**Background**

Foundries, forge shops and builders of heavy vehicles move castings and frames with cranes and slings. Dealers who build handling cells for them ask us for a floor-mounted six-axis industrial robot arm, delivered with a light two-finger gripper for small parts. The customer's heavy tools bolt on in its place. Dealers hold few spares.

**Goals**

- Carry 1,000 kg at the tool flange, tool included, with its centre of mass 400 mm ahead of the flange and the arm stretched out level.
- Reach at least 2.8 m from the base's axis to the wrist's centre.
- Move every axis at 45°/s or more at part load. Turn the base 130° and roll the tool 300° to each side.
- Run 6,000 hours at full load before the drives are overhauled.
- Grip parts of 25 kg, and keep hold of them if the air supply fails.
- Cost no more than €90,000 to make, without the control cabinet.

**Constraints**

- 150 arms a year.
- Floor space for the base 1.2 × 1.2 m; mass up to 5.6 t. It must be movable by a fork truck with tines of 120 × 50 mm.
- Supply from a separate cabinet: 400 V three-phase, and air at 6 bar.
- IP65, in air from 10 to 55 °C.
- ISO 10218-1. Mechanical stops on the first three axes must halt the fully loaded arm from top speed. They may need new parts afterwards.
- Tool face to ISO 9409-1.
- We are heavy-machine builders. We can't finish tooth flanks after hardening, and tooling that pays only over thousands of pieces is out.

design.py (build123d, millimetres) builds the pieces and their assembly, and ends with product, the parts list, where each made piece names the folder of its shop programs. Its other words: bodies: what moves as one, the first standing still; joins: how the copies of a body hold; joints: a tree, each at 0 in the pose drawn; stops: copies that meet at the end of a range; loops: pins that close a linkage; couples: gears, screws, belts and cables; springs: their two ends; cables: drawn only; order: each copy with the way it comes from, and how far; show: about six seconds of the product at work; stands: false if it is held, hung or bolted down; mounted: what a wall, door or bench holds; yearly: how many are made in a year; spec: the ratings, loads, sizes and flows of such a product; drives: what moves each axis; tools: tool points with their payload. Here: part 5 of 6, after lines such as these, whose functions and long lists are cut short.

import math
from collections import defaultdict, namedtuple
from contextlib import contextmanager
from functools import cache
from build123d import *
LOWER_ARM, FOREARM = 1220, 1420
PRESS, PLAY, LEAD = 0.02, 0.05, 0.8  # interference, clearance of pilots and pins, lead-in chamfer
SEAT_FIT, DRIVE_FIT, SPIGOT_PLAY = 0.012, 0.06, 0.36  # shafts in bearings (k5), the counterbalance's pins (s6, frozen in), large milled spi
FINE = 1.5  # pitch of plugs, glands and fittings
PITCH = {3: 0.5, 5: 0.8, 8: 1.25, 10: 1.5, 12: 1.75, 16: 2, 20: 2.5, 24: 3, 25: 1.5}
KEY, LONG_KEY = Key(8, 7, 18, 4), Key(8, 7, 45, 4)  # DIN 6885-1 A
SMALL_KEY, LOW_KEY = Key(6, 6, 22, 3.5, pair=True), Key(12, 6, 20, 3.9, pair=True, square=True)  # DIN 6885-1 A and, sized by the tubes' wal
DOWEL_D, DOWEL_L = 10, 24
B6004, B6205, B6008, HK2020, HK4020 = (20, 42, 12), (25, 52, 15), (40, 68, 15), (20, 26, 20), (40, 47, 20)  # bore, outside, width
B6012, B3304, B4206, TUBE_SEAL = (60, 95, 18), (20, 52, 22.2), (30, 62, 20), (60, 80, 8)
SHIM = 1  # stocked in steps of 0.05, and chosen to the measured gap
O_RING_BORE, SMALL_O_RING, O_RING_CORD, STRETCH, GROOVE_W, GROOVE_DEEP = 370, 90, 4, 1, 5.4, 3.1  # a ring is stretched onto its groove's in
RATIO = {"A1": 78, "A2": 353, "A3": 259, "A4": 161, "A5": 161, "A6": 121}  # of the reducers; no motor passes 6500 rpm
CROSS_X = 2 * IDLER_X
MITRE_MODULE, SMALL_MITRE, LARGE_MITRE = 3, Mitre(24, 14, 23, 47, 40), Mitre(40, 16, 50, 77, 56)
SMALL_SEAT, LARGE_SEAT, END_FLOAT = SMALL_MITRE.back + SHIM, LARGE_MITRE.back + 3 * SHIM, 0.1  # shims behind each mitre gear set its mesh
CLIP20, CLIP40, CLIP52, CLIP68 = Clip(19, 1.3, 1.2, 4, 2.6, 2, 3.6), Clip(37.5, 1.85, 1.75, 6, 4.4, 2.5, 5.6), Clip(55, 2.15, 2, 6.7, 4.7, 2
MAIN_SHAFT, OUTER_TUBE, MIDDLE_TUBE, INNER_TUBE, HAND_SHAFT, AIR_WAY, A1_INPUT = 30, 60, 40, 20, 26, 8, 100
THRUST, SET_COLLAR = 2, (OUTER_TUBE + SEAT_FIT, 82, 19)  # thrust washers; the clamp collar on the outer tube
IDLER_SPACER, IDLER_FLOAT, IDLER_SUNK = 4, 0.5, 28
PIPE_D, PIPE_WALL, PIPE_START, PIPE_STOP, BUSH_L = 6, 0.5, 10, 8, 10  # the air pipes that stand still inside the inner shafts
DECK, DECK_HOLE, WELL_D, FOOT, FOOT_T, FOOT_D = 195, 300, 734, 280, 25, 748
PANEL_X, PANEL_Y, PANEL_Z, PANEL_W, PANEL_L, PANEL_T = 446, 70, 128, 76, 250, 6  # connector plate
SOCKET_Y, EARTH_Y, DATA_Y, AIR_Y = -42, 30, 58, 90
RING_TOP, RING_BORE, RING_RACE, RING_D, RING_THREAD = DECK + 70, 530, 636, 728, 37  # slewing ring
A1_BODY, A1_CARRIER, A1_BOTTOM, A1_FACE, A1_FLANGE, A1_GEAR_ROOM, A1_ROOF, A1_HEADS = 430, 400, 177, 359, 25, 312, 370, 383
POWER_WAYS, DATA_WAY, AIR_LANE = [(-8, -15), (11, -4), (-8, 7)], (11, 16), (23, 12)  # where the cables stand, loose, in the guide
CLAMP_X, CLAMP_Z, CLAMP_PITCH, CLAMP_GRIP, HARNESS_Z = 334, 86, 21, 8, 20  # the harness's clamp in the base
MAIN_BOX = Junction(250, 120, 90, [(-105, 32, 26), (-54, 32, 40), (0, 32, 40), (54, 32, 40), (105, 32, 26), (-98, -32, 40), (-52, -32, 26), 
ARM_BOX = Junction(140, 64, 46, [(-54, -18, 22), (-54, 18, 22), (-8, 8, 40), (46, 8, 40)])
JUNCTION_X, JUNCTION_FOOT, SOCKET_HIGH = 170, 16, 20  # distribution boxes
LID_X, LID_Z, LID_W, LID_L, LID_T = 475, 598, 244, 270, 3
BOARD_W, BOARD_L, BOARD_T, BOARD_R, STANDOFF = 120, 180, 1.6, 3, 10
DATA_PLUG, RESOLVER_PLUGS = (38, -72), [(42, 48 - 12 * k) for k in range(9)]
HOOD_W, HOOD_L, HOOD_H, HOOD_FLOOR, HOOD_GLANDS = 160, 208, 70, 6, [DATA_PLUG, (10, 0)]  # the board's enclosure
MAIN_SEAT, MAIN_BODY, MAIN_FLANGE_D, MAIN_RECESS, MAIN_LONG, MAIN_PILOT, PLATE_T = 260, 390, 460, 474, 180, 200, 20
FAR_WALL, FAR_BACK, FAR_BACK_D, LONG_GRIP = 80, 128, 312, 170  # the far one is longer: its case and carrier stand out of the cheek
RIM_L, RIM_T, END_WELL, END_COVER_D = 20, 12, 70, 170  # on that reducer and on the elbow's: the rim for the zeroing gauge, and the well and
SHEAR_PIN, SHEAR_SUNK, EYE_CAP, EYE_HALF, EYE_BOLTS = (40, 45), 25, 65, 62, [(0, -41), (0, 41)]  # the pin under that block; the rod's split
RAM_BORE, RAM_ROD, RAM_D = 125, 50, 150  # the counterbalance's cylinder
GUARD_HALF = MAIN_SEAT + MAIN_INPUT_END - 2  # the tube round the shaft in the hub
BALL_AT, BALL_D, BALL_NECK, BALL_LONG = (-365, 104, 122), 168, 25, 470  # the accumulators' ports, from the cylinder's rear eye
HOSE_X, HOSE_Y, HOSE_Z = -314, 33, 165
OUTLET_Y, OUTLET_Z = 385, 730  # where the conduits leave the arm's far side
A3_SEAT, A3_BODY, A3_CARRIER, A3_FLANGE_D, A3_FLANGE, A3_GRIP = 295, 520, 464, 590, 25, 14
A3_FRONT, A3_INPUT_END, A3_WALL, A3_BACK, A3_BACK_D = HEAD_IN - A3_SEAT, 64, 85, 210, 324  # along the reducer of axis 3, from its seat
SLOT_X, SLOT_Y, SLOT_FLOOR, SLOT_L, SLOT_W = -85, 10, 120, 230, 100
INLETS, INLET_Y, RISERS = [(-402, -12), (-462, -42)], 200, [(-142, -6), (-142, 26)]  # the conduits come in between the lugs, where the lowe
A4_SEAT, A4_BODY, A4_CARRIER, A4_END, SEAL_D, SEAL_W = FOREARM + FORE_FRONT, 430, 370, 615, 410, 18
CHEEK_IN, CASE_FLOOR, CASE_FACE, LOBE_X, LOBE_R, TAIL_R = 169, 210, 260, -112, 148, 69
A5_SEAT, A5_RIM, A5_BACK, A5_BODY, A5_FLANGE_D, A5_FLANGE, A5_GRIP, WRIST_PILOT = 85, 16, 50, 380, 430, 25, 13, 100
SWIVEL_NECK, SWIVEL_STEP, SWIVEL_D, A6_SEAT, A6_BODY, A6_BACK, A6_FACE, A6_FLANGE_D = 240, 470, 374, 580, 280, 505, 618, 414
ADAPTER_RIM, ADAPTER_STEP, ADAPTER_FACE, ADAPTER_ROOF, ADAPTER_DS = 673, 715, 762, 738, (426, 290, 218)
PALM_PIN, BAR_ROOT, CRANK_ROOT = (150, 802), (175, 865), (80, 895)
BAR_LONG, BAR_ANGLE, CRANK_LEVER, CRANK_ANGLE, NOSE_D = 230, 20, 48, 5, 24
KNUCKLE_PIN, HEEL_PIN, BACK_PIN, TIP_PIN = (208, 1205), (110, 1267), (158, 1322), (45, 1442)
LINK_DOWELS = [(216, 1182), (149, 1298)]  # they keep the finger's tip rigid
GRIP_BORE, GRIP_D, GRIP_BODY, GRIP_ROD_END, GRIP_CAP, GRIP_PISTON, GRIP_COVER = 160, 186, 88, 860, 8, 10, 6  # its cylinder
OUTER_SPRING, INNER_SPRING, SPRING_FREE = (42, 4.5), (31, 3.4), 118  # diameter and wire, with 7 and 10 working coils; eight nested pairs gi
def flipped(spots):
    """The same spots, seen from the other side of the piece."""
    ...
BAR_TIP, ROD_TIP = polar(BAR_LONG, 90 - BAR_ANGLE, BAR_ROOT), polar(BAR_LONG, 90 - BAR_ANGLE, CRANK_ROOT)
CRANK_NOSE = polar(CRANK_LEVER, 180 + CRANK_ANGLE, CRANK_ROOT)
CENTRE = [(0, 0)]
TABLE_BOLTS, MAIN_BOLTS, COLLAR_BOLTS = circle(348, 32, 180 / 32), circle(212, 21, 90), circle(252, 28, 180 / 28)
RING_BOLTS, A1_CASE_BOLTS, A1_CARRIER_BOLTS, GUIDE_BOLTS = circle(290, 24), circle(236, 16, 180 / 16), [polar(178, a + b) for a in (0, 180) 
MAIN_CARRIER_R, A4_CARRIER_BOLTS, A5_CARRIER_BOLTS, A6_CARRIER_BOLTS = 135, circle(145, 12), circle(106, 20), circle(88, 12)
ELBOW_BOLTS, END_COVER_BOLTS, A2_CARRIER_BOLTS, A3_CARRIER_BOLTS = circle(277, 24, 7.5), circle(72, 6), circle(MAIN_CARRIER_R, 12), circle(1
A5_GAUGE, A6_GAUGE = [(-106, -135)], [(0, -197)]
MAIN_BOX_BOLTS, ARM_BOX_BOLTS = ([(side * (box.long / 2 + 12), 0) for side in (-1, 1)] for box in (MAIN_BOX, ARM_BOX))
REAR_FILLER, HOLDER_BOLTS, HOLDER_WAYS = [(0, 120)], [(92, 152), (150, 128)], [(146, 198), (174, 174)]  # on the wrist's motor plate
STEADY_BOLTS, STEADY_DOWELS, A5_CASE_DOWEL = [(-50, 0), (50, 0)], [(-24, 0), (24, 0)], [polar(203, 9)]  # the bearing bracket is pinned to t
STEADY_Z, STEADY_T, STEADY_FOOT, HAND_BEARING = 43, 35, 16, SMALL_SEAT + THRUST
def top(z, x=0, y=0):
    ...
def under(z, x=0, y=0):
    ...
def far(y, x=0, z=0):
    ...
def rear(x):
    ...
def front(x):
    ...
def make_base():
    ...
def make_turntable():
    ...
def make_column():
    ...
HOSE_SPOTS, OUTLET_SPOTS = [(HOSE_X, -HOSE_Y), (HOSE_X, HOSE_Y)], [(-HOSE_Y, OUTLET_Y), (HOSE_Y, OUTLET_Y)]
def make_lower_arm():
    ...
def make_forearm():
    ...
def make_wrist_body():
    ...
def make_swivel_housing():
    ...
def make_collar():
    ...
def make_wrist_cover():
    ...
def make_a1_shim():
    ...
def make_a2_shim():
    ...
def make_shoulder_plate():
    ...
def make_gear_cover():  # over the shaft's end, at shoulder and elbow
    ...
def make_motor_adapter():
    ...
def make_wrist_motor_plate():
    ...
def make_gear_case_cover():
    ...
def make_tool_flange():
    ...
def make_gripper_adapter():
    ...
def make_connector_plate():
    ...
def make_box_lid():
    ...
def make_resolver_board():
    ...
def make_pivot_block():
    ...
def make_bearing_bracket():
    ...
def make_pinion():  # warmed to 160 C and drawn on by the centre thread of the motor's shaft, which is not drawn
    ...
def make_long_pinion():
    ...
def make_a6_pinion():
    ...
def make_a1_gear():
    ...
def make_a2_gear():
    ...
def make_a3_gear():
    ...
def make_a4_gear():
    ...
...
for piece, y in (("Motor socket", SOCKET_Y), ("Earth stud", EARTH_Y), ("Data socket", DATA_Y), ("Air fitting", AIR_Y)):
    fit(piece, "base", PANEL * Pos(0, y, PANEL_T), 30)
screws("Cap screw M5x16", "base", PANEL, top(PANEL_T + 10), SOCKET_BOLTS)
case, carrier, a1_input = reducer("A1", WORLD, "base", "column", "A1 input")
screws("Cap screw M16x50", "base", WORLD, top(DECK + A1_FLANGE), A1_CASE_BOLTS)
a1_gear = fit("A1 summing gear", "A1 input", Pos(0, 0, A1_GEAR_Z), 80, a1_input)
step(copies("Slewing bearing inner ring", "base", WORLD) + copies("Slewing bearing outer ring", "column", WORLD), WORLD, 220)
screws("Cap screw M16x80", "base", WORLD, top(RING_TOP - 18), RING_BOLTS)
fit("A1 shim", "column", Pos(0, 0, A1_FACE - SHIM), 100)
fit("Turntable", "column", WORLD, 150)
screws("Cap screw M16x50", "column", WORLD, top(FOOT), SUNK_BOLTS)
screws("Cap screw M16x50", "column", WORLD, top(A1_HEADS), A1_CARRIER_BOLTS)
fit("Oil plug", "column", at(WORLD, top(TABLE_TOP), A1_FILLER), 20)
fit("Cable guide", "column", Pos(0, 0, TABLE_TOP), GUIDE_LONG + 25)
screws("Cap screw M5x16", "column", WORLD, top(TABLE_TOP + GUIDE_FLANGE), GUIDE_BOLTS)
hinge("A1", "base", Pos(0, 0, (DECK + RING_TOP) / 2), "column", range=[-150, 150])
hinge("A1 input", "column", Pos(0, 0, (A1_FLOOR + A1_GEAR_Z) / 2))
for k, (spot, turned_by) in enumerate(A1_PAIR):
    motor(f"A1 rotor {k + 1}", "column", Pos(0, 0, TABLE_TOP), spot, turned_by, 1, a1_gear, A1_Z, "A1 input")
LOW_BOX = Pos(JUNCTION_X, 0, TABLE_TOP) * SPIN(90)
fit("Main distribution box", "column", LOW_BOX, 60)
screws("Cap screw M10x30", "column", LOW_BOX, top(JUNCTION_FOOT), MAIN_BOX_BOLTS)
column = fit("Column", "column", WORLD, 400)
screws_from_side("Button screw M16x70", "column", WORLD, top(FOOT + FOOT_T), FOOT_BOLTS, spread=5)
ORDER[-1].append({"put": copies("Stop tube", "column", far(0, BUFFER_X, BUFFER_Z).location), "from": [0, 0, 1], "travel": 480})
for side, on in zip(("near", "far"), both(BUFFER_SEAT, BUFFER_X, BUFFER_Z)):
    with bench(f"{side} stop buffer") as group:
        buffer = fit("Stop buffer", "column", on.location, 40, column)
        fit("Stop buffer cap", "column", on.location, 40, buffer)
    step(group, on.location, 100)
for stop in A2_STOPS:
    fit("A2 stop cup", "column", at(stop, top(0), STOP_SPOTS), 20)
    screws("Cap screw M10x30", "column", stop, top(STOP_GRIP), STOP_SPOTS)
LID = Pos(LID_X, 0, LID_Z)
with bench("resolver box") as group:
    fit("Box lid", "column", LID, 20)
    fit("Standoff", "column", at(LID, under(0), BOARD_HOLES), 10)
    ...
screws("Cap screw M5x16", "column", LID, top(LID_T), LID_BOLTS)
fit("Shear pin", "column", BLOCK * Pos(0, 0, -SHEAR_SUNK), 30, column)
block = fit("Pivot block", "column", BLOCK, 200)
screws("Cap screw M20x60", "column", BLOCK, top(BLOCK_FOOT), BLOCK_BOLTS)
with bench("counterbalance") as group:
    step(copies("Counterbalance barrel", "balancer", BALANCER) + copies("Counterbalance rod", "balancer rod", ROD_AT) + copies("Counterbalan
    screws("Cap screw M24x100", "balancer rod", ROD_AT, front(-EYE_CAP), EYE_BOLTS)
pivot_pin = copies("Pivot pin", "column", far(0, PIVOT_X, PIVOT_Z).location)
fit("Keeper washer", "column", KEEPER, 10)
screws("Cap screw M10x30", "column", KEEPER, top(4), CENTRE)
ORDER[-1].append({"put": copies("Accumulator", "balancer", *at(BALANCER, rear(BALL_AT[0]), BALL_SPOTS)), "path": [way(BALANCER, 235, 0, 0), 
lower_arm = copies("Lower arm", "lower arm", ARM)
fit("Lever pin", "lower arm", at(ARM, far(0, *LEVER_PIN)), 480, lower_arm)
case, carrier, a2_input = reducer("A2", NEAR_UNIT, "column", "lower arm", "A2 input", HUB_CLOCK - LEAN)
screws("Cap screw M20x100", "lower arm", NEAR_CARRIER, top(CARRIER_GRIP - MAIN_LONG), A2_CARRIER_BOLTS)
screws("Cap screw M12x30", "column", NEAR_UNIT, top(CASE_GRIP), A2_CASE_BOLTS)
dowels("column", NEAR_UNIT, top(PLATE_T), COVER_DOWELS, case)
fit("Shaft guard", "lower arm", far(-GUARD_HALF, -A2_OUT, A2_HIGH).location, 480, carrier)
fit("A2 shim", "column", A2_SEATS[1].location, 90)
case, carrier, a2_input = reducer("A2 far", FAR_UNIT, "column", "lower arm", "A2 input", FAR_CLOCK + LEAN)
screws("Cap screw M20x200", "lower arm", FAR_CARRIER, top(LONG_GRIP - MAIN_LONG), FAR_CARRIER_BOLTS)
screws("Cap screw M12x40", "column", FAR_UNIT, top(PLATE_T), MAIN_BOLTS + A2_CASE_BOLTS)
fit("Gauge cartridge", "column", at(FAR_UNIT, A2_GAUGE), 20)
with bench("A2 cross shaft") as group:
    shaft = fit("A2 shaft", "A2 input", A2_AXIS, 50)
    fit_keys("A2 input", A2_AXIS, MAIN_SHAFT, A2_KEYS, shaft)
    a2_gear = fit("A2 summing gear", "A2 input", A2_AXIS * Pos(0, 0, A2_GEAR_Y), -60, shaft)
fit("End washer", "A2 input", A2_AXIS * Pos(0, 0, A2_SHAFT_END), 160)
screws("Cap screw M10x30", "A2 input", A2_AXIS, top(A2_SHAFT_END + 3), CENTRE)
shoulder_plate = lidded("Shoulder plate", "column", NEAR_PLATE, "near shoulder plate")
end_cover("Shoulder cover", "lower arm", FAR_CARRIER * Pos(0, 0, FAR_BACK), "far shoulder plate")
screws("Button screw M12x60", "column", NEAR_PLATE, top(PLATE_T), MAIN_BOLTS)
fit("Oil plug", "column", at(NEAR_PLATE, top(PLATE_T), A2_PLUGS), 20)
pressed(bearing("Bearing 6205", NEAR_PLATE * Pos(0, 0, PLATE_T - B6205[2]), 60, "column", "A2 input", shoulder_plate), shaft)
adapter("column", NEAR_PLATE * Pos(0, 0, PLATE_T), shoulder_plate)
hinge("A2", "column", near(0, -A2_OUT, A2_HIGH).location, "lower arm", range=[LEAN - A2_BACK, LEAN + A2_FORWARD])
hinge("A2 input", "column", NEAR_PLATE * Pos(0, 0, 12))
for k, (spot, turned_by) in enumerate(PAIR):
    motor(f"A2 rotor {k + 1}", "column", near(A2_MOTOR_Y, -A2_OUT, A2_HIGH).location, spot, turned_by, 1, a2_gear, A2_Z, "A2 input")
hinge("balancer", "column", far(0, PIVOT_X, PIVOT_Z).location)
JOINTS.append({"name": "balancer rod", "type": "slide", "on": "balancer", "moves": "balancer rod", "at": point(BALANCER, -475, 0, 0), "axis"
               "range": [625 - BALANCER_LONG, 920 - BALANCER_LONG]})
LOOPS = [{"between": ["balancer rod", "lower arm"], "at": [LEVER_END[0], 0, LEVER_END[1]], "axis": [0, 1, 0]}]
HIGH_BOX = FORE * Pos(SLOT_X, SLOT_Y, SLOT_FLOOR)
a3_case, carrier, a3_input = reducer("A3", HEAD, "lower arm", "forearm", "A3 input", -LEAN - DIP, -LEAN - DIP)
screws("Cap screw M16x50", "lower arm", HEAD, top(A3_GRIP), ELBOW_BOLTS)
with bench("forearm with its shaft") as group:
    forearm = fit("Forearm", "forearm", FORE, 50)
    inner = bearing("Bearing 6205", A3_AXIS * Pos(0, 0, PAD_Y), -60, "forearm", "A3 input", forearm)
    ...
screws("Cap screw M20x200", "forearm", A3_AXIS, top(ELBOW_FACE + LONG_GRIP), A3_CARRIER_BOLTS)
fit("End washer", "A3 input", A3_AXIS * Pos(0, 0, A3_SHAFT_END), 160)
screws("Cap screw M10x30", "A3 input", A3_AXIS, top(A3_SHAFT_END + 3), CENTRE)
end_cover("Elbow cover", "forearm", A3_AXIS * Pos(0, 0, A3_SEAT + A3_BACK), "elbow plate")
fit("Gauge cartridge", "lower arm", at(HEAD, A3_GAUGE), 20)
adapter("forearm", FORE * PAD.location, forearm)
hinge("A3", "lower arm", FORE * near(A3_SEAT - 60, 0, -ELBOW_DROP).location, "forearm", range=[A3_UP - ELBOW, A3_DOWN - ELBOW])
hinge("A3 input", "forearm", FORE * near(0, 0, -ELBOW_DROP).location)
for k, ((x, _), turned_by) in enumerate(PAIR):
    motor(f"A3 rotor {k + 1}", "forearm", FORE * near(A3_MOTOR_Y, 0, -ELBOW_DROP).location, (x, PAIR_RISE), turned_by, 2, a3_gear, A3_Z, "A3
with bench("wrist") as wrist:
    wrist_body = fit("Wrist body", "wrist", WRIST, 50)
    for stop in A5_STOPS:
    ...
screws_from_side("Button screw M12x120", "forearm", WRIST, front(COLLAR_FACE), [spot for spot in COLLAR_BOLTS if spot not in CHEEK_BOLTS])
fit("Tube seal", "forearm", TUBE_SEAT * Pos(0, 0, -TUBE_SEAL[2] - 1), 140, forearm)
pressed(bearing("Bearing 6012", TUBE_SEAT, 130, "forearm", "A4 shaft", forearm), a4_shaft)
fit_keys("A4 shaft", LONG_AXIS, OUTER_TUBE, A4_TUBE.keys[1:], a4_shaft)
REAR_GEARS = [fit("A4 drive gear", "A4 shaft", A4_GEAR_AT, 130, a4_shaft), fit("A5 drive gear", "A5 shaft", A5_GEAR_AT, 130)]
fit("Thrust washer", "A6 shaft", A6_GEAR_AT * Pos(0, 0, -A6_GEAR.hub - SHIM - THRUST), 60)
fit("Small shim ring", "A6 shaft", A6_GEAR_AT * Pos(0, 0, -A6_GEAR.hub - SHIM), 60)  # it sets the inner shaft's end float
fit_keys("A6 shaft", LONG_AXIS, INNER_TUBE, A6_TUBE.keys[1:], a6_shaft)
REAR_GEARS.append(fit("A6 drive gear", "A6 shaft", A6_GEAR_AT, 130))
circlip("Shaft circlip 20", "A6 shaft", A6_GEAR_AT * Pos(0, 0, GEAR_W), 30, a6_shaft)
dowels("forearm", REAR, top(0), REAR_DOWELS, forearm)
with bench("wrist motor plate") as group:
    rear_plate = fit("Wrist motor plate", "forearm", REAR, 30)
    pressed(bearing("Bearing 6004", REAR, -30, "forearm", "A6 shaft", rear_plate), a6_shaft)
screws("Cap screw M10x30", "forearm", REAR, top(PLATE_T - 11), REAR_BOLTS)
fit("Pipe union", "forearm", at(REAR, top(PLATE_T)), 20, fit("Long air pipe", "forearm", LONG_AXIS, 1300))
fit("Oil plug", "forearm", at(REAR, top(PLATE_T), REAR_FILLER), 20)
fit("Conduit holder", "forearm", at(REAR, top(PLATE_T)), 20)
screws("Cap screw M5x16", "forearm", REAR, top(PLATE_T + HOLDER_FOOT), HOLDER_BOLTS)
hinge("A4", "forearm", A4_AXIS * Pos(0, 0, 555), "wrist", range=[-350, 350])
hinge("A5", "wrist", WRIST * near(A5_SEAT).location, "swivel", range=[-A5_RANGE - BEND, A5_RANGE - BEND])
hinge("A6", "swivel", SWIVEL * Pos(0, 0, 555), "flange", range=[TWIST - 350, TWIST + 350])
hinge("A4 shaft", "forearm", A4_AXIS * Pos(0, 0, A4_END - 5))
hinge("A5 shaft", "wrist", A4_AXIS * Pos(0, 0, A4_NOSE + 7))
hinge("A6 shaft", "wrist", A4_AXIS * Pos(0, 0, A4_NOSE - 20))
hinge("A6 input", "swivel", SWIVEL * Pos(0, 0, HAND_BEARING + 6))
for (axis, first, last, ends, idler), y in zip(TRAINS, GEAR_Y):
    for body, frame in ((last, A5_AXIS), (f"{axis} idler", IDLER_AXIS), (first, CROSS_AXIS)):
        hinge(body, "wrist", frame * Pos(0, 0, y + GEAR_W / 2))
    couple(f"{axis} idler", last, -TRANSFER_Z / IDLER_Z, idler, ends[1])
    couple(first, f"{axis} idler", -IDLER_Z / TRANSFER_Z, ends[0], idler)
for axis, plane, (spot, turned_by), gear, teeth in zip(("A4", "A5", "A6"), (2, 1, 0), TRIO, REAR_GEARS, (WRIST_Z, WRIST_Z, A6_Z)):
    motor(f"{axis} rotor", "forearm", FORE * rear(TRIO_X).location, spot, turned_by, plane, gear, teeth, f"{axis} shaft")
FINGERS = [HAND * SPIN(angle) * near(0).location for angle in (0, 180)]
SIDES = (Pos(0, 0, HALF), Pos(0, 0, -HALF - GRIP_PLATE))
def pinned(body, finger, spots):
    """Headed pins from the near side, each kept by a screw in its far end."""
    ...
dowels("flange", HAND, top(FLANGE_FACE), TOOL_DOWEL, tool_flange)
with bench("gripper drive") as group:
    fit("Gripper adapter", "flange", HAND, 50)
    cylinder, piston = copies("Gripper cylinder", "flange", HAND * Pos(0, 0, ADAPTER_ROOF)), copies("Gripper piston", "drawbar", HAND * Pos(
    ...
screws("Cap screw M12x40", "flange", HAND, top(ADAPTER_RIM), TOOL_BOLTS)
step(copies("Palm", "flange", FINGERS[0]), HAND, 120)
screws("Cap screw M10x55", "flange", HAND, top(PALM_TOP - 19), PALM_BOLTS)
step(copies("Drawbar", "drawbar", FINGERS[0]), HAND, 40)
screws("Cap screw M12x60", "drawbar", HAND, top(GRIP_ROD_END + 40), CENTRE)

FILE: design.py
for side, travel, on, spots in zip(SIDES, (40, -40), (top(PIN_LONG / 2), under(-PIN_LONG / 2)), ([(0, PALM_PIN[1])], [(0, -PALM_PIN[1])])):
    fit("Palm plate", "flange", FINGERS[0] * side, travel)
    screws("Button screw M8x16", "flange", FINGERS[0], on, spots)

JOINTS.append({"name": "grip", "type": "slide", "on": "flange", "moves": "drawbar", "at": point(HAND, 0, 0, ADAPTER_ROOF - 10), "axis": way(HAND, 0, 0, 1), "range": GRIP_STROKE})
for k, frame in enumerate(FINGERS):
    crank, bar, tip = (f"{name} {k + 1}" for name in ("crank", "bar", "finger tip"))
    CRANK_AT, BAR_AT = (frame * Pos(root) * SPIN(-BAR_ANGLE) for root in (CRANK_ROOT, BAR_ROOT))
    with bench(f"inner link {k + 1}") as group:
        socket = fit("Finger crank", crank, CRANK_AT, 30)
        rod = fit("Finger rod", crank, at(CRANK_AT, far(0)), 50, socket)
        fit("Eye bush", crank, CRANK_AT * Pos(0, BAR_LONG), 50, rod)
    step(group, frame * rear(0).location, 250)
    step(copies("Finger bar", bar, BAR_AT), BAR_AT * far(0).location, 80)
    pinned("flange", k, [PALM_PIN, BAR_ROOT, CRANK_ROOT])
    with bench(tip) as group:
        link = fit("Finger link", tip, frame, 30)
        fit("Long dowel", tip, at(frame, top(-37.5), LINK_DOWELS), 80, link)
        for side, travel in zip(SIDES, (30, -30)):
            fit("Knuckle plate", tip, frame * side, travel)
            fit("Jaw plate", tip, frame * side, travel)
        step(copies("Jaw", tip, frame), frame * front(0).location, 150)
        pinned(tip, k, [KNUCKLE_PIN, HEEL_PIN, BACK_PIN, TIP_PIN])
    step(group, HAND, 80)
    pinned(tip, k, [BAR_TIP, ROD_TIP])
    hinge(crank, "flange", CRANK_AT)
    hinge(bar, "flange", BAR_AT)
    hinge(tip, bar, frame * Pos(BAR_TIP))
    LOOPS += [{"between": [tip, crank], "at": point(frame, *ROD_TIP), "axis": way(frame, 0, 0, 1)},
              {"between": ["drawbar", crank], "type": "slot", "at": point(frame, *CRANK_NOSE), "axis": way(frame, 0, 0, 1), "along": way(frame, 1, 0, 0)}]


# ---------------------------------------------------------------- cables
# The two conduits on the forearm's back carry the leads of the wrist's motors and the air line
# Conduits hang free between their fittings, and their points give only their lie; the cores in a lead or a conduit are drawn as one cable
def cable(d, finish, *stations):
    """Each station: body, frame, point, and the way the cable runs there."""
    return {"d": d, "finish": finish, "through": [[body, point(frame, *spot), way(frame, *Vector(*along).normalized())] for body, frame, spot, along in stations]}


fit("Conduit gland", "lower arm", at(ARM, under(HOSE_Z), HOSE_SPOTS), 20)
fit("Conduit gland", "lower arm", at(ARM, top(OUTLET_Z), OUTLET_SPOTS), 20)
fit("Conduit gland", "forearm", at(FORE, far(INLET_Y), flipped(INLETS)), 20)
GREY, LEAD_GREY, UP, DOWN, BACK, AHEAD, FAR, NEAR = "#85837f plastic", "#6f6a64 plastic", (0, 0, 1), (0, 0, -1), (1, 0, 0), (-1, 0, 0), (0, 1, 0), (0, -1, 0)


def run(body, frame, *stations):
    return [(body, frame, spot, along) for spot, along in stations]


def low_socket(k, along, above=0):
    return "column", LOW_BOX, (*MAIN_BOX.sockets[k][:2], MAIN_BOX.high + SOCKET_HIGH + above), along


def high_socket(k, along, above=0):
    return "forearm", HIGH_BOX, (*ARM_BOX.sockets[k][:2], ARM_BOX.high + SOCKET_HIGH + above), along


def lead(name, body, *stations):
    return cable(11, LEAD_GREY, (body, MOTOR_AT[name], MOTOR_PLUG, FAR), *stations)


def riser(y, spot, high):
    """From a socket in the base, under the A1 reducer and loose up the guide tube. The harness has 1.2 m to twist in, from its clamp to its plugs."""
    x, lane = spot
    floor = [((along, PANEL_Y + y, HARNESS_Z), AHEAD) for along in (CLAMP_X + 25, CLAMP_X - 25)]
    return [*run("base", WORLD, ((PANEL_X, PANEL_Y + y, PANEL_Z), DOWN), *floor, ((x + 85, lane, HARNESS_Z + x), AHEAD), ((x, lane, A1_BOTTOM), UP)), *run("column", WORLD, ((x, lane, high), UP))]


BOARD_FACE, HOOD_INSIDE, HOOD_OUTSIDE = -STANDOFF - BOARD_T, HOOD_FLOOR - HOOD_H, -HOOD_H - FITTING_HIGH
DATA_GLAND, SIGNAL_GLAND = flipped(HOOD_GLANDS)
CABLES = [
    *[cable(20, "black rubber", *riser(SOCKET_Y + (k - 1) * CLAMP_PITCH, spot, 600), *run("column", WORLD, ((69 + spot[0] / 2, 31 * (k - 1) - 3, 672 - spot[0] / 2), (1, 0.3 * (k - 1), 0))),
            low_socket(k + 1, DOWN, 90), low_socket(k + 1, DOWN)) for k, spot in enumerate(POWER_WAYS)],
    cable(5, "#9bb52a plastic", *run("base", PANEL, ((0, SOCKET_Y + 36, 0), DOWN), ((0, EARTH_Y - 17, -31), FAR), ((0, EARTH_Y, PANEL_T - FITTING_HIGH), UP))),
    cable(10, "black rubber", *riser(DATA_Y, DATA_WAY, 505), *run("column", WORLD, ((70, 26, 565), BACK), ((200, 33, 560), (1, 0, -0.15)), ((310, 34, 505), (1, 0.1, -0.8)), ((LID_X - 40, DATA_GLAND[1], 430), BACK)),
          *run("column", LID, ((*DATA_GLAND, HOOD_OUTSIDE), UP), ((*DATA_GLAND, BOARD_FACE), UP))),
    cable(6, "blue plastic", *riser(AIR_Y, AIR_LANE, 495), *run("column", WORLD, ((75, 17, 547), BACK), ((165, 19, 547), BACK)), low_socket(8, DOWN)),
    cable(12, "black rubber", low_socket(9, UP), *run("column", WORLD, ((240, 52, 548), BACK), ((285, 50, 505), (0.45, -0.1, -1)), ((LID_X - 60, 5, 425), (1, -0.1, 0))),
          *run("column", LID, ((*SIGNAL_GLAND, HOOD_OUTSIDE), UP), ((*SIGNAL_GLAND, HOOD_INSIDE), UP))),
    *[cable(3, LEAD_GREY, *run("column", LID, ((*SIGNAL_GLAND, HOOD_INSIDE), UP), ((*plug, BOARD_FACE), UP))) for plug in flipped(RESOLVER_PLUGS)],
    *[lead(f"A1 rotor {k + 1}", "column", low_socket(4 * k, DOWN, 14), low_socket(4 * k, DOWN)) for k in range(2)],
    *[lead(f"A2 rotor {k + 1}", "column", *run("column", WORLD, *arch, ((x, -208, 1000), DOWN), ((x, -208, 720), DOWN), ((40, -222, 588 + 20 * k), (1, 0, -0.3)),
                                              ((158 - 6 * k, -135, 560 + 16 * k), (0.3, 1, -0.05)), ((178 - 4 * k, -80 + 28 * k, 550 + 10 * k), (0.6, 1, -0.7 + 0.4 * k))), low_socket(6 + k, DOWN))
      for k, (x, arch) in enumerate(((-170, [((-545, -385, 1435), (0.8, 1, 0)), ((-400, -213, 1340), (0.8, 0.1, -0.6)), ((-250, -210, 1210), (0.6, 0, -0.8))]), (-90, [((-340, -380, 1420), (1, 1, 0)), ((-180, -210, 1270), (0.6, 0.1, -1))])))],
]
ARCHES = [((-3, 67, 326), (0.81, 0.65, 0.12)), ((57, 164, 271), (0.21, 0.39, -0.82))], [((16, 47, 303), (0.54, 0.48, 0.37)), ((102, 143, 266), (0.36, 0.31, -0.76))]
for k, side in enumerate((-1, 1)):
    x = y = side * HOSE_Y
    lane, (inlet_x, inlet_z), (riser_x, riser_y) = 575 - side * 17, INLETS[1 - k], RISERS[k]
    CABLES += [
        cable(28, GREY, low_socket(5 + 5 * k, UP), low_socket(5 + 5 * k, UP, 35), *run("column", WORLD, ((105, side * 98, 642), (-1, 0, 0.1)), ((-160, side * 24, 710), (-1, 0, 0.3))),
              *run("lower arm", ARM, ((-213, side * 17, -214), (-1, 0, -0.27)), ((-298, y, -211), (-1, 0, 0.34)), ((-372, y, -44), (0.07, 0, 1)), ((HOSE_X - 1, y, HOSE_Z - GLAND_LONG), (0.15, 0, 1)), ((HOSE_X, y, HOSE_Z - 24), UP))),
        cable(20, "black rubber", *run("lower arm", ARM, ((HOSE_X, y, HOSE_Z - 24), UP), ((HOSE_X, y, HOSE_Z + 25), UP), ((-240, y, 265), (1, 0, 0.2)), ((x - 30, 110 + y, 420), (0.3, 0.6, 1)), ((x, 215, 560), (0, 1, 1)),
                                       ((x, 320, 622), (0, 1, 0.4)), ((x, OUTLET_Y, OUTLET_Z - 28), UP), ((x, OUTLET_Y, OUTLET_Z + 24), UP))),
        cable(30, GREY, *run("lower arm", ARM, ((x, OUTLET_Y, OUTLET_Z + 24), UP), ((x, OUTLET_Y, OUTLET_Z + GLAND_LONG), UP), ((42, lane - 25, LOWER_ARM - 225), (0.3, 0.5, 1))),
              *run("forearm", FORE, ((-130, lane, -10), (-1, 0, 0.5)), ((inlet_x + 110, lane - 45, inlet_z), (-1, -0.7, 0)), ((inlet_x, lane - 240, inlet_z), NEAR), ((inlet_x, INLET_Y + 24, inlet_z), NEAR))),
        cable(20, "black rubber", *run("forearm", FORE, ((inlet_x, INLET_Y + 24, inlet_z), NEAR), ((inlet_x, 135, inlet_z), NEAR), ((inlet_x + 90 - 10 * k, 44 + 22 * k, 28 - 28 * k), BACK),
                                       ((riser_x - 68, riser_y + 48, 24), (1, -0.45, 0)), ((riser_x, riser_y, 95), UP), ((riser_x, riser_y, SLOT_FLOOR), UP))),
        cable(30, GREY, high_socket(2 + k, UP), *run("forearm", FORE, *ARCHES[k], ((TRIO_X, *HOLDER_WAYS[1 - k]), BACK), ((TRIO_X + HOLDER_T, *HOLDER_WAYS[1 - k]), BACK))),
    ]
LINE_OUT, HOLDER_END = CASE_FACE + PLATE_T + FITTING_HIGH, TRIO_X + HOLDER_T


def holder_end(k, aside, along):
    return "forearm", FORE, (HOLDER_END, HOLDER_WAYS[k][0] + aside, HOLDER_WAYS[k][1]), along


CABLES += [
    lead("A3 rotor 1", "forearm", *run("forearm", FORE, ((-135, -150, 335), FAR)), high_socket(0, DOWN, 40), high_socket(0, DOWN)),
    lead("A3 rotor 2", "forearm", *run("forearm", FORE, ((10, -190, 350), (-0.6, 1, 0.1))), high_socket(1, DOWN, 45), high_socket(1, DOWN)),
    lead("A6 rotor", "forearm", *run("forearm", FORE, ((352, 30, 92), (-0.4, 0.2, 1)), ((300, 80, 170), (-1, 1, 0.7))), holder_end(0, 6, AHEAD)),
    lead("A5 rotor", "forearm", *run("forearm", FORE, ((332, 126, 172), (-1, 0.5, 0))), holder_end(1, -6, AHEAD)),
    lead("A4 rotor", "forearm", *run("forearm", FORE, ((420, 135, -110), BACK), ((475, 155, 20), UP), ((380, 174, 150), (-1, 0, 0.3))), holder_end(1, 6, AHEAD)),
    cable(6, LEAD_GREY, holder_end(0, -6, BACK), *run("forearm", FORE, ((256, 90, 178), (0, -1, -0.6)), ((256, 0, 70), DOWN), ((226, 0, 0), AHEAD), ((TRIO_X + PIPE_STOP, 0, 0), AHEAD))),
    cable(6, LEAD_GREY, *run("wrist", WRIST, ((CROSS_X, CROSS_PIPE, 0), FAR), ((CROSS_X, LINE_OUT, 0), FAR), ((CROSS_X - 24, LINE_OUT + 24, 0), AHEAD), ((24, LINE_OUT + 24, 0), AHEAD),
                             ((0, LINE_OUT, 0), NEAR), ((0, CROSS_PIPE, 0), NEAR))),
]


if __name__ == "__main__":

    def each(name, piece):
        return [place * piece for place in PLACES[name]]

    assembly = Compound(children=[
        *each("Base", make_base()),  # Base
        *each("Column", make_column()),  # Column
        *each("Lower arm", make_lower_arm()),  # Lower arm
        *each("Forearm", make_forearm()),  # Forearm
        *each("Wrist body", make_wrist_body()),  # Wrist body
        *each("Swivel housing", make_swivel_housing()),  # Swivel housing
        *each("Collar", make_collar()),  # Collar
        *each("Wrist cover", make_wrist_cover()),  # Wrist cover
        *each("Turntable", make_turntable()),  # Turntable
        *each("A1 shim", make_a1_shim()),  # A1 shim
        *each("A2 shim", make_a2_shim()),  # A2 shim
        *each("Shoulder plate", make_shoulder_plate()),  # Shoulder plate
        *each("Shoulder cover", make_gear_cover()),  # Shoulder cover
        *each("Elbow cover", make_gear_cover()),  # Elbow cover
        *each("Motor adapter", make_motor_adapter()),  # Motor adapter
        *each("Wrist motor plate", make_wrist_motor_plate()),  # Wrist motor plate
        *each("Gear case cover", make_gear_case_cover()),  # Gear case cover
        *each("Tool flange", make_tool_flange()),  # Tool flange
        *each("Gripper adapter", make_gripper_adapter()),  # Gripper adapter
        *each("Connector plate", make_connector_plate()),  # Connector plate
        *each("Box lid", make_box_lid()),  # Box lid
        *each("Resolver board", make_resolver_board()),  # Resolver board
        *each("Pivot block", make_pivot_block()),  # Pivot block
        *each("Bearing bracket", make_bearing_bracket()),  # Bearing bracket
        *each("Cable guide", make_cable_guide()),  # Cable guide
        *each("Pinion", make_pinion()),  # Pinion
        *each("Long pinion", make_long_pinion()),  # Long pinion
        *each("A6 pinion", make_a6_pinion()),  # A6 pinion
        *each("A1 summing gear", make_a1_gear()),  # A1 summing gear
        *each("A2 summing gear", make_a2_gear()),  # A2 summing gear
        *each("A3 summing gear", make_a3_gear()),  # A3 summing gear
        *each("A4 drive gear", make_a4_gear()),  # A4 drive gear
        *each("A5 drive gear", make_a5_gear()),  # A5 drive gear
        *each("A6 drive gear", make_a6_gear()),  # A6 drive gear
        *each("A5 transfer gear", make_a5_transfer_gear()),  # A5 transfer gear
        *each("A6 transfer gear", make_a6_transfer_gear()),  # A6 transfer gear
        *each("Idler gear", make_idler_gear()),  # Idler gear
        *each("A2 shaft", make_a2_shaft()),  # A2 shaft
        *each("A3 shaft", make_a3_shaft()),  # A3 shaft
        *each("A4 shaft", make_a4_shaft()),  # A4 shaft
        *each("A5 shaft", make_a5_shaft()),  # A5 shaft
        *each("A6 shaft", make_a6_shaft()),  # A6 shaft
        *each("Cross shaft", make_cross_shaft()),  # Cross shaft
        *each("Cross sleeve", make_cross_sleeve()),  # Cross sleeve
        *each("Hand shaft", make_hand_shaft()),  # Hand shaft
        *each("Long air pipe", make_long_air_pipe()),  # Long air pipe
        *each("Cross air pipe", make_cross_air_pipe()),  # Cross air pipe
        *each("Hand air pipe", make_hand_air_pipe()),  # Hand air pipe
        *each("Lever pin", make_lever_pin()),  # Lever pin
        *each("Pivot pin", make_pivot_pin()),  # Pivot pin
        *each("A2 stop cup", make_a2_stop_cup()),  # A2 stop cup
        *each("A3 stop cup", make_a3_stop_cup()),  # A3 stop cup
        *each("A5 stop cup", make_a5_stop_cup()),  # A5 stop cup
        *each("Stop buffer", make_buffer()),  # Stop buffer
        *each("Stop buffer cap", make_buffer_cap()),  # Stop buffer cap
        *each("Stop tube", make_stop_tube()),  # Stop tube
        *each("Palm", make_palm()),  # Palm
        *each("Palm plate", make_palm_plate()),  # Palm plate
        *each("Knuckle plate", make_knuckle_plate()),  # Knuckle plate
        *each("Jaw plate", make_jaw_plate()),  # Jaw plate
        *each("Finger bar", make_finger_bar()),  # Finger bar
        *each("Finger crank", make_finger_crank()),  # Finger crank
        *each("Finger rod", make_finger_rod()),  # Finger rod
        *each("Eye bush", make_eye_bush()),  # Eye bush
        *each("Finger link", make_finger_link()),  # Finger link
        *each("Jaw", make_jaw()),  # Jaw
        *each("Drawbar", make_drawbar()),  # Drawbar
        *each("Finger pin", make_finger_pin()),  # Finger pin
        *each("Motor stator", make_motor_stator()),  # Motor stator
        *each("Motor resolver cap", make_motor_cap()),  # Motor resolver cap
        *each("Motor rotor", make_motor_rotor()),  # Motor rotor
        *each("A1 reducer case", make_a1_case()),  # A1 reducer case
        *each("A1 reducer carrier", make_a1_carrier()),  # A1 reducer carrier
        *each("A1 reducer input", make_a1_input()),  # A1 reducer input
        *each("A2 reducer case", make_a2_case()),  # A2 reducer case
        *each("A2 reducer carrier", make_a2_carrier()),  # A2 reducer carrier
        *each("A2 reducer input", make_a2_input()),  # A2 reducer input
        *each("A2 far reducer case", make_a2_far_case()),  # A2 far reducer case
        *each("A2 far reducer carrier", make_a2_far_carrier()),  # A2 far reducer carrier
        *each("A2 far reducer input", make_a2_input()),  # A2 far reducer input
        *each("A3 reducer case", make_a3_case()),  # A3 reducer case
        *each("A3 reducer carrier", make_a3_carrier()),  # A3 reducer carrier
        *each("A3 reducer input", make_a3_input()),  # A3 reducer input
        *each("A4 reducer case", make_a4_case()),  # A4 reducer case
        *each("A4 reducer carrier", make_a4_carrier()),  # A4 reducer carrier
        *each("A4 reducer input", make_a4_input()),  # A4 reducer input
        *each("A5 reducer case", make_a5_case()),  # A5 reducer case
        *each("A5 reducer carrier", make_a5_carrier()),  # A5 reducer carrier
        *each("A5 reducer input", make_a5_input()),  # A5 reducer input
        *each("A6 reducer case", make_a6_case()),  # A6 reducer case

        *each("A6 reducer carrier", make_a6_carrier()),  # A6 reducer carrier
        *each("A6 reducer input", make_a6_input()),  # A6 reducer input
        *each("Slewing bearing inner ring", make_slewing_ring(False)),  # Slewing bearing inner ring
        *each("Slewing bearing outer ring", make_slewing_ring(True)),  # Slewing bearing outer ring
        *each("Bearing 6004 inner ring", make_bearing_ring(B6004, False)),  # Bearing 6004 inner ring
        *each("Bearing 6004 outer ring", make_bearing_ring(B6004, True)),  # Bearing 6004 outer ring
        *each("Bearing 6205 inner ring", make_bearing_ring(B6205, False)),  # Bearing 6205 inner ring
        *each("Bearing 6205 outer ring", make_bearing_ring(B6205, True)),  # Bearing 6205 outer ring
        *each("Bearing 6008 inner ring", make_bearing_ring(B6008, False)),  # Bearing 6008 inner ring
        *each("Bearing 6008 outer ring", make_bearing_ring(B6008, True)),  # Bearing 6008 outer ring
        *each("Bearing 6012 inner ring", make_bearing_ring(B6012, False)),  # Bearing 6012 inner ring
        *each("Bearing 6012 outer ring", make_bearing_ring(B6012, True)),  # Bearing 6012 outer ring
        *each("Bearing 3304 inner ring", make_bearing_ring(B3304, False)),  # Bearing 3304 inner ring
        *each("Bearing 3304 outer ring", make_bearing_ring(B3304, True)),  # Bearing 3304 outer ring
        *each("Bearing 4206 inner ring", make_bearing_ring(B4206, False)),  # Bearing 4206 inner ring
        *each("Bearing 4206 outer ring", make_bearing_ring(B4206, True)),  # Bearing 4206 outer ring
        *each("Needle bearing HK2020 cup", make_hk2020_cup()),  # Needle bearing HK2020 cup
        *each("Needle bearing HK2020 needles", make_hk2020_needles()),  # Needle bearing HK2020 needles
        *each("Needle bearing HK4020 cup", make_hk4020_cup()),  # Needle bearing HK4020 cup
        *each("Needle bearing HK4020 needles", make_hk4020_needles()),  # Needle bearing HK4020 needles
        *each("Large mitre gear", make_mitre_gear(LARGE_MITRE, MIDDLE_TUBE)),  # Large mitre gear
        *each("Small mitre gear", make_mitre_gear(SMALL_MITRE, INNER_TUBE)),  # Small mitre gear
        *each("Counterbalance barrel", make_balancer_barrel()),  # Counterbalance barrel
        *each("Counterbalance rod", make_balancer_rod()),  # Counterbalance rod
        *each("Counterbalance eye cap", make_balancer_cap()),  # Counterbalance eye cap
        *each("Accumulator", make_accumulator()),  # Accumulator
        *each("Oil plug", make_oil_plug()),  # Oil plug
        *each("Gauge cartridge", make_gauge_cartridge()),  # Gauge cartridge
        *each("Blanking plug", make_blanking_plug()),  # Blanking plug
        *each("Conduit gland", make_conduit_gland()),  # Conduit gland
        *each("Distribution box", make_distribution_box(ARM_BOX, ARM_BOX_BOLTS)),  # Distribution box
        *each("Main distribution box", make_distribution_box(MAIN_BOX, MAIN_BOX_BOLTS)),  # Main distribution box
        *each("Harness clamp", make_harness_clamp()),  # Harness clamp
        *each("Conduit holder", make_conduit_holder()),  # Conduit holder
        *each("Motor socket", make_motor_socket()),  # Motor socket
        *each("Data socket", make_data_socket()),  # Data socket
        *each("Air fitting", make_air_fitting()),  # Air fitting
        *each("Pipe union", make_pipe_union()),  # Pipe union
        *each("Rotary union", make_rotary_union()),  # Rotary union
        *each("Rotary elbow", make_rotary_elbow()),  # Rotary elbow
        *each("Pipe bush", make_ring(PIPE_D + 2 * PLAY, AIR_WAY + 2 * PRESS, BUSH_L)),  # Pipe bush
        *each("Earth stud", make_earth_stud()),  # Earth stud
        *each("Cable gland M20", make_cable_gland(20, 12)),  # Cable gland M20
        *each("Board enclosure", make_board_enclosure()),  # Board enclosure
        *each("Sealing grommet", make_sealing_grommet()),  # Sealing grommet
        *each("Shaft guard", make_ring(44, 60.5, 2 * GUARD_HALF)),  # Shaft guard
        *each("Clamp collar", make_clamp_collar()),  # Clamp collar
        *each("Keeper washer", make_ring(11, 60, 4)),  # Keeper washer
        *each("Shear pin", make_dowel(SHEAR_PIN[0] + SEAT_FIT, SHEAR_PIN[1])),  # Shear pin
        *each("Standoff", make_standoff()),  # Standoff
        *each("Gripper cylinder", make_gripper_cylinder()),  # Gripper cylinder
        *each("Gripper piston", make_gripper_piston()),  # Gripper piston
        *each("Outer gripper spring", make_gripper_spring(*OUTER_SPRING)),  # Outer gripper spring
        *each("Inner gripper spring", make_gripper_spring(*INNER_SPRING)),  # Inner gripper spring
        *each("Breather", make_breather()),  # Breather
        *each("O-ring", make_o_ring(O_RING_BORE)),  # O-ring
        *each("Small O-ring", make_o_ring(SMALL_O_RING)),  # Small O-ring
        *each("Shaft seal", make_shaft_seal(A4_CARRIER, SEAL_D, SEAL_W)),  # Shaft seal
        *each("Tube seal", make_shaft_seal(*TUBE_SEAL)),  # Tube seal
        *each("Thrust washer", make_ring(INNER_TUBE + 0.2, 36, THRUST)),  # Thrust washer
        *each("Support washer", make_ring(INNER_TUBE + 0.2, 28, THRUST)),  # Support washer
        *each("Small shim ring", make_ring(INNER_TUBE + 0.2, 28, SHIM)),  # Small shim ring
        *each("Large shim ring", make_ring(MIDDLE_TUBE + 0.2, 50, LARGE_SEAT - LARGE_MITRE.back)),  # Large shim ring
        *each("Shaft circlip 20", make_shaft_circlip(CLIP20)),  # Shaft circlip 20
        *each("Shaft circlip 40", make_shaft_circlip(CLIP40)),  # Shaft circlip 40
        *each("Bore circlip 52", make_bore_circlip(CLIP52)),  # Bore circlip 52
        *each("Bore circlip 68", make_bore_circlip(CLIP68)),  # Bore circlip 68
        *each("End washer", make_ring(11, 34, 3)),  # End washer
        *each("Spacer sleeve", make_ring(MIDDLE_TUBE + 0.2, 48, CASE_FLOOR - LARGE_SEAT - 2 * B6008[2])),  # Spacer sleeve
        *each("Idler pin", make_dowel(B4206[0], 90)),  # Idler pin
        *each("Idler spacer", make_ring(B4206[0] + 0.2, 42, IDLER_SPACER)),  # Idler spacer
        *each("Dowel", make_dowel(DOWEL_D, DOWEL_L)),  # Dowel
        *each("Diamond pin", make_diamond_pin()),  # Diamond pin
        *each("Long dowel", make_dowel(8, 75)),  # Long dowel
        *each("Small key", make_key(SMALL_KEY)),  # Small key
        *each("Low key", make_key(LOW_KEY)),  # Low key
        *each("Key", make_key(KEY)),  # Key
        *each("Long key", make_key(LONG_KEY)),  # Long key
        *each("Cap screw M3x6, thread lock", make_cap_screw(3, 6)),  # Cap screw M3x6, thread lock
        *each("Cap screw M5x16, thread lock", make_cap_screw(5, 16)),  # Cap screw M5x16, thread lock
        *each("Cap screw M10x30, thread lock", make_cap_screw(10, 30)),  # Cap screw M10x30, thread lock
        *each("Cap screw M10x40", make_cap_screw(10, 40)),  # Cap screw M10x40
        *each("Cap screw M10x55", make_cap_screw(10, 55)),  # Cap screw M10x55
        *each("Cap screw M12x30", make_cap_screw(12, 30)),  # Cap screw M12x30
        *each("Cap screw M12x40", make_cap_screw(12, 40)),  # Cap screw M12x40
        *each("Cap screw M12x60, thread lock", make_cap_screw(12, 60)),  # Cap screw M12x60, thread lock
        *each("Cap screw M16x50", make_cap_screw(16, 50)),  # Cap screw M16x50
        *each("Cap screw M16x80", make_cap_screw(16, 80)),  # Cap screw M16x80
        *each("Cap screw M20x60", make_cap_screw(20, 60)),  # Cap screw M20x60
        *each("Cap screw M20x100", make_cap_screw(20, 100)),  # Cap screw M20x100
        *each("Cap screw M20x200", make_cap_screw(20, 200)),  # Cap screw M20x200
        *each("Cap screw M24x100", make_cap_screw(24, 100)),  # Cap screw M24x100
        *each("Button screw M8x16, thread lock", make_button_screw(8, 16)),  # Button screw M8x16, thread lock
        *each("Button screw M12x60", make_button_screw(12, 60)),  # Button screw M12x60
        *each("Button screw M12x120", make_button_screw(12, 120)),  # Button screw M12x120
        *each("Button screw M16x70", make_button_screw(16, 70)),  # Button screw M16x70
        *each("Button screw M20x40", make_button_screw(20, 40)),  # Button screw M20x40
        *each("Anchor screw", make_anchor_screw()),  # Anchor screw
    ])


# ================================================================ the product
ORANGE, BLACK, SLATE, GUNMETAL = "#ff6e1e paint", "#1d1d1f paint", "#66717a paint", "#4b4846 paint"
STEEL_BLUE, FINGER_GREY = "#8b969e paint", "#747270 paint"
IRON, PLATE_STEEL, GEAR_STEEL, SHAFT_STEEL, RACE_STEEL = "ductile iron", "structural steel S355", "case-hardening steel 16MnCr5", "alloy steel 42CrMo4", "bearing steel 100Cr6"
MILD_STEEL, PIN_STEEL = "mild steel S235", "stainless steel 420"


def made(folder, material, finish):
    return {"folder": folder, "material": material, "finish": finish}


def bought(name, grams, finish="steel", material="steel", **more):
    return {"bought": name, "grams": grams, "finish": finish, "material": material, **more}


def male(d, long, pitch=0):
    return [{"male": True, "d": d, "pitch": pitch or PITCH[d], "from": [0, 0, 0], "to": [0, 0, -long]}]


def female(on, spots, d, depth, pitch=0):
    return [{"male": False, "d": d, "pitch": pitch or PITCH[d], "from": point(place, 0, 0, 0), "to": point(place, 0, 0, -depth)} for place in at(WORLD, on, spots)]


def button(d, long):
    return bought(f"button head socket screw ISO 7380 M{d}x{long}, class 12.9", round(0.0062 * d * d * (long + d)), "chrome", threads=male(d, long))


def strong(d, long):
    """Tightened to 130 (M12), 320 (M16), 630 (M20) and 1000 N m (M24). The flanges carry their torque by friction."""
    return bought(f"socket head cap screw ISO 4762 M{d}x{long}, class 12.9, zinc flake", round(0.0062 * d * d * (long + 1.6 * d)), "zinc steel", threads=male(d, long))


MOTOR_RATED, MOTOR_PEAK, MOTOR_BRAKE = 28, 56, 65  # N m; the inverters limit the current to twice rated
SERVO = (f"AC servo motor 400 V 9 kW, 140 frame, flange FF165 with O-ring and shaft seal, {MOTOR_RATED} N m rated to 3000 rpm, {MOTOR_PEAK} N m peak, 6500 rpm at most, "
         f"with resolver, 10k NTC thermistor and 24 V holding brake {MOTOR_BRAKE} N m, IP67")
# Rated torques are those for a life of 6000 h. At its axis's top speed, each reducer's covers the full load at full reach; the two of A2 share theirs. The controller
# plans its ramps within the torque for start and stop; a drive's peak, met only in an emergency stop, stays under the momentary torque.
SPEED = {"A1": 58, "A2": 50, "A3": 50, "A4": 60, "A5": 60, "A6": 72}  # degrees a second
UNIT_SIZE = {"A1": (A1_BODY, 12.5), "A2": (MAIN_BODY, 12.5), "A2 far": (MAIN_BODY, 21), "A3": (A3_BODY, 34.5), "A4": (A4_BODY, 12), "A5": (A5_BODY, 10.5), "A6": (A6_BODY, 4)}  # kN m at 15 rpm


def unit(axis, size, rated):
    rpm = SPEED[axis] / 6
    return (f"cycloidal reducer with main bearings, size {size}, {RATIO[axis]} to 1, {rated * (15 / rpm) ** 0.3:.1f} kN m rated at its {rpm:.1f} rpm ({rated} at 15 rpm), "
            f"{2.5 * rated:.0f} at start and stop, {5 * rated:.0f} momentary")


UNIT = {name: unit(name[:2], *size) for name, size in UNIT_SIZE.items()}
SLEWING = f"sealed crossed roller slewing bearing {RING_BORE} x {RING_D} x {RING_TOP - DECK}, both rings bolted"
# The counterbalance is filled to 180 bar, with the arm upright and 10 l of gas.
CYLINDER = f"hydropneumatic counterbalance cylinder {RAM_BORE}/{RAM_ROD} x 295, 350 bar, with plain bearings, split rod eye of 42CrMo4, filling valve, gauge and relief valve set to 325 bar"
# The grip needs no air: the springs press each jaw with 810 to 1280 N, where 25 kg need 410.
AIR_CYLINDER = (f"spring-applied, air-released short-stroke cylinder {GRIP_BORE} x 18, compression springs of free length {SPRING_FREE} pulling 7700 N retracted and 10200 N extended, "
                "released at 5.1 bar, 10 bar at most")


def drive(axis, motors, stage, efficiency, **more):
    gain = motors * stage * RATIO[axis] * efficiency
    return {"joint": axis, "by": DRIVEN_BY[axis], "rated": round(MOTOR_RATED * gain, -2), "peak": round(MOTOR_PEAK * gain, -2), "speed": SPEED[axis], "brake": True, **more}


product = {
    "name": "Six-axis industrial robot arm, 1000 kg payload, with two-finger gripper",
    "yearly": 150,
    "pieces": {
        "Base": made("base", IRON, BLACK),
        "Column": made("column", IRON, ORANGE),
        "Lower arm": made("lower_arm", IRON, ORANGE),
        "Forearm": made("forearm", IRON, ORANGE),
        "Wrist body": made("wrist_body", IRON, ORANGE),
        "Swivel housing": made("swivel_housing", IRON, ORANGE),
        "Collar": made("collar", IRON, BLACK),
        "Wrist cover": made("wrist_cover", IRON, ORANGE),
        "Turntable": made("turntable", IRON, BLACK),
        "A1 shim": made("a1_shim", "steel DC01", "steel"),
        "A2 shim": made("a2_shim", "steel DC01", "steel"),
        "Shoulder plate": made("shoulder_plate", PLATE_STEEL, SLATE),
        "Shoulder cover": made("gear_cover", PLATE_STEEL, SLATE),
        "Elbow cover": made("gear_cover", PLATE_STEEL, ORANGE),
        "Motor adapter": made("motor_adapter", PLATE_STEEL, BLACK),
        "Wrist motor plate": made("wrist_motor_plate", PLATE_STEEL, ORANGE),
        "Gear case cover": made("gear_case_cover", PLATE_STEEL, ORANGE),
        "Tool flange": made("tool_flange", PLATE_STEEL, STEEL_BLUE),
        "Gripper adapter": made("gripper_adapter", PLATE_STEEL, STEEL_BLUE),
        "Connector plate": made("connector_plate", PLATE_STEEL, BLACK),
        "Box lid": made("box_lid", PLATE_STEEL, ORANGE),
        "Resolver board": made("resolver_board", "FR4", "green plastic"),
        "Pivot block": made("pivot_block", PLATE_STEEL, BLACK),
        "Bearing bracket": made("bearing_bracket", PLATE_STEEL, "blackened steel"),
        "Cable guide": made("cable_guide", "acetal (POM)", "black plastic"),
        "Pinion": made("pinion", GEAR_STEEL, "steel"),
        "Long pinion": made("long_pinion", GEAR_STEEL, "steel"),
        "A6 pinion": made("a6_pinion", GEAR_STEEL, "steel"),
        "A1 summing gear": made("a1_gear", GEAR_STEEL, "steel"),
        "A2 summing gear": made("a2_gear", GEAR_STEEL, "steel"),
        "A3 summing gear": made("a3_gear", GEAR_STEEL, "steel"),
        "A4 drive gear": made("a4_gear", GEAR_STEEL, "steel"),
        "A5 drive gear": made("a5_gear", GEAR_STEEL, "steel"),
        "A6 drive gear": made("a6_gear", GEAR_STEEL, "steel"),
        "A5 transfer gear": made("a5_transfer_gear", GEAR_STEEL, "steel"),
        "A6 transfer gear": made("a6_transfer_gear", GEAR_STEEL, "steel"),
        "Idler gear": made("idler_gear", GEAR_STEEL, "steel"),
        "A2 shaft": made("a2_shaft", SHAFT_STEEL, "steel"),
        "A3 shaft": made("a3_shaft", SHAFT_STEEL, "steel"),
        "A4 shaft": made("a4_shaft", SHAFT_STEEL, "steel"),
        "A5 shaft": made("a5_shaft", RACE_STEEL, "steel"),
        "A6 shaft": made("a6_shaft", RACE_STEEL, "steel"),
        "Cross shaft": made("cross_shaft", RACE_STEEL, "steel"),
        "Cross sleeve": made("cross_sleeve", SHAFT_STEEL, "steel"),
        "Hand shaft": made("hand_shaft", SHAFT_STEEL, "steel"),
        "Long air pipe": made("long_air_pipe", "stainless steel 304", "stainless steel"),
        "Cross air pipe": made("cross_air_pipe", "stainless steel 304", "stainless steel"),
        "Hand air pipe": made("hand_air_pipe", "stainless steel 304", "stainless steel"),
        "Lever pin": made("lever_pin", SHAFT_STEEL, "steel"),
        "Pivot pin": made("pivot_pin", SHAFT_STEEL, "steel"),
        "A2 stop cup": made("a2_stop_cup", MILD_STEEL, ORANGE),
        "A3 stop cup": made("a3_stop_cup", MILD_STEEL, ORANGE),
        "A5 stop cup": made("a5_stop_cup", MILD_STEEL, ORANGE),
        "Palm": made("palm", "steel C45", "blackened steel"),
        "Palm plate": made("palm_plate", PLATE_STEEL, "blackened steel"),
        "Knuckle plate": made("knuckle_plate", PLATE_STEEL, "blackened steel"),
        "Jaw plate": made("jaw_plate", PLATE_STEEL, "blackened steel"),
        "Finger bar": made("finger_bar", "steel C45", FINGER_GREY),
        "Finger crank": made("finger_crank", "steel C45", FINGER_GREY),
        "Finger rod": made("finger_rod", SHAFT_STEEL, "chrome"),
        "Eye bush": made("eye_bush", SHAFT_STEEL, "blackened steel"),
        "Finger link": made("finger_link", "steel C45", FINGER_GREY),
        "Jaw": made("jaw", SHAFT_STEEL, FINGER_GREY),
        "Drawbar": made("drawbar", "steel C45", FINGER_GREY),
        "Finger pin": made("finger_pin", PIN_STEEL, "stainless steel"),
        "Stop buffer": made("stop_buffer", SHAFT_STEEL, "#3a2622 paint"),
        "Stop buffer cap": made("stop_buffer_cap", SHAFT_STEEL, "zinc steel"),
        "Stop tube": made("stop_tube", MILD_STEEL, ORANGE),
        "Motor stator": bought(SERVO, 15000, "#2e2d2d paint"),
        "Motor resolver cap": bought(SERVO, 1500, "#9aa5b8 paint", "aluminium"),
        "Motor rotor": bought(SERVO, 8000),
        "A1 reducer case": bought(UNIT["A1"], 46000),
        "A1 reducer carrier": bought(UNIT["A1"], 130000, threads=female(top(A1_FACE - SHIM), A1_CARRIER_BOLTS, 16, 32)),
        "A1 reducer input": bought(UNIT["A1"], 6000),
        "A2 reducer case": bought(UNIT["A2"], 39000),
        "A2 reducer carrier": bought(UNIT["A2"], 121000),
        "A2 reducer input": bought(UNIT["A2"], 2700),
        "A2 far reducer case": bought(UNIT["A2 far"], 54000, SLATE, threads=female(A2_GAUGE, CENTRE, 8, RIM_T - 1)),
        "A2 far reducer carrier": bought(UNIT["A2 far"], 194000, SLATE, threads=female(top(FAR_BACK), END_COVER_BOLTS, 10, 23)),
        "A2 far reducer input": bought(UNIT["A2 far"], 2700),
        "A3 reducer case": bought(UNIT["A3"], 73000, ORANGE, threads=female(A3_GAUGE, CENTRE, 8, RIM_T - 1)),
        "A3 reducer carrier": bought(UNIT["A3"], 331000, ORANGE, threads=female(top(A3_BACK), END_COVER_BOLTS, 10, 23)),
        "A3 reducer input": bought(UNIT["A3"], 2600),
        "A4 reducer case": bought(UNIT["A4"], 72000, STEEL_BLUE),
        "A4 reducer carrier": bought(UNIT["A4"], 98000),
        "A4 reducer input": bought(UNIT["A4"], 2000),
        "A5 reducer case": bought(UNIT["A5"], 46000, ORANGE, threads=female(under(A5_BACK, 0, -STEADY_Z - STEADY_T / 2), STEADY_BOLTS, 10, 16)),
        "A5 reducer carrier": bought(UNIT["A5"], 80000, threads=female(top(CHEEK_IN), A5_CARRIER_BOLTS, 16, 32)),
        "A5 reducer input": bought(UNIT["A5"], 2000),
        "A6 reducer case": bought(UNIT["A6"], 24000, BLACK, threads=female(under(A6_SEAT), A6_GAUGE, 8, PLATE_T)),
        "A6 reducer carrier": bought(UNIT["A6"], 35000, threads=female(top(A6_FACE), A6_CARRIER_BOLTS, 16, 40)),
        "A6 reducer input": bought(UNIT["A6"], 1000),
        "Slewing bearing inner ring": bought(SLEWING, 48000),
        "Slewing bearing outer ring": bought(SLEWING, 46000, threads=female(top(RING_TOP), TABLE_BOLTS, 16, RING_THREAD)),
        "Bearing 6004 inner ring": bought("sealed deep groove ball bearing 6004, 20 x 42 x 12", 35),
        "Bearing 6004 outer ring": bought("sealed deep groove ball bearing 6004, 20 x 42 x 12", 35),
        "Bearing 6205 inner ring": bought("sealed deep groove ball bearing 6205, 25 x 52 x 15", 65),
        "Bearing 6205 outer ring": bought("sealed deep groove ball bearing 6205, 25 x 52 x 15", 65),
        "Bearing 6008 inner ring": bought("sealed deep groove ball bearing 6008, 40 x 68 x 15", 95),
        "Bearing 6008 outer ring": bought("sealed deep groove ball bearing 6008, 40 x 68 x 15", 95),
        "Bearing 6012 inner ring": bought("deep groove ball bearing 6012, 60 x 95 x 18", 210),
        "Bearing 6012 outer ring": bought("deep groove ball bearing 6012, 60 x 95 x 18", 210),
        "Bearing 3304 inner ring": bought("sealed double-row angular contact ball bearing 3304, 20 x 52 x 22.2", 110),
        "Bearing 3304 outer ring": bought("sealed double-row angular contact ball bearing 3304, 20 x 52 x 22.2", 110),
        "Bearing 4206 inner ring": bought("double-row deep groove ball bearing 4206, 30 x 62 x 20", 145),
        "Bearing 4206 outer ring": bought("double-row deep groove ball bearing 4206, 30 x 62 x 20", 145),
        "Needle bearing HK2020 cup": bought("sealed drawn cup needle bearing HK2020, 20 x 26 x 20", 13.2),
        "Needle bearing HK2020 needles": bought("sealed drawn cup needle bearing HK2020, 20 x 26 x 20", 10.8),
        "Needle bearing HK4020 cup": bought("sealed drawn cup needle bearing HK4020, 40 x 47 x 20", 28),
        "Needle bearing HK4020 needles": bought("sealed drawn cup needle bearing HK4020, 40 x 47 x 20", 23),
        "Large mitre gear": bought("hardened mitre gear, module 3, 40 teeth, bore 40 with two keyways", 950),
        "Small mitre gear": bought("hardened mitre gear, module 3, 24 teeth, bore 20 with two keyways", 360),
        "Counterbalance barrel": bought(CYLINDER, 46000, GUNMETAL, threads=female(rear(BALL_AT[0]), BALL_SPOTS, 20, 24, FINE)),
        "Counterbalance rod": bought(CYLINDER, 14500, "chrome", threads=female(front(0), EYE_BOLTS, 24, 42)),
        "Counterbalance eye cap": bought(CYLINDER, 2800),
        "Accumulator": bought("bladder accumulator 6 l, 330 bar, nitrogen", 20000, BLACK, threads=male(20, 20, FINE)),
        "Oil plug": bought("magnetic oil plug M16 x 1.5 with sealing ring", 55, threads=male(16, 14, FINE)),
        "Gauge cartridge": bought("zeroing gauge cartridge M8", 25, "blackened steel", threads=male(8, 9)),
        "Blanking plug": bought("blanking plug M8 with hexagon socket", 22, "blackened steel", threads=male(8, 9)),
        "Conduit gland": bought("conduit gland M25 x 1.5 for 30 mm conduit, nickel-plated", 350, "chrome", "brass", threads=male(25, 14)),
        "Distribution box": bought("potted distribution box with two tails and four keyed hybrid sockets, 630 V 40 A, IP67", 900, GUNMETAL, "aluminium"),
        "Main distribution box": bought("distribution box with ten keyed hybrid sockets and an air coupling, 630 V 40 A, IP67", 3400, GUNMETAL, "aluminium"),
        "Harness clamp": bought("block cable clamp for three 20 mm cables, with spacer", 380, "black plastic", "PA6"),
        "Conduit holder": bought("twin end holder with seals for 30 mm conduit", 70, "black plastic", "PA6"),
        "Motor socket": bought("heavy-duty rectangular connector socket, keyed, 30 poles, 690 V, 25 A lasting and 70 A peak, with earth contact, back potted, IP67", 320, SLATE, "aluminium"),
        "Data socket": bought("circular connector socket M23, 12 poles, keyed, M25 thread", 70, "chrome", "brass", threads=male(25, PANEL_T)),
        "Air fitting": bought("push-in bulkhead fitting M12 x 1.5 for 6 mm air line", 22, "chrome", "brass", threads=male(12, PANEL_T, FINE)),
        "Pipe union": bought("push-in bulkhead union M12 x 1.5 for 6 mm pipe", 22, "chrome", "brass", threads=male(12, PANEL_T, FINE)),
        "Rotary union": bought("rotary air union M12 x 1.5 for 6 mm pipe", 24, "chrome", "brass", threads=male(12, PANEL_T, FINE)),
        "Rotary elbow": bought("rotary push-in elbow for 6 mm pipe", 35, "chrome", "brass"),
        "Pipe bush": bought("dry plain bush 6 x 8 x 10", 1, "white plastic", "PTFE"),
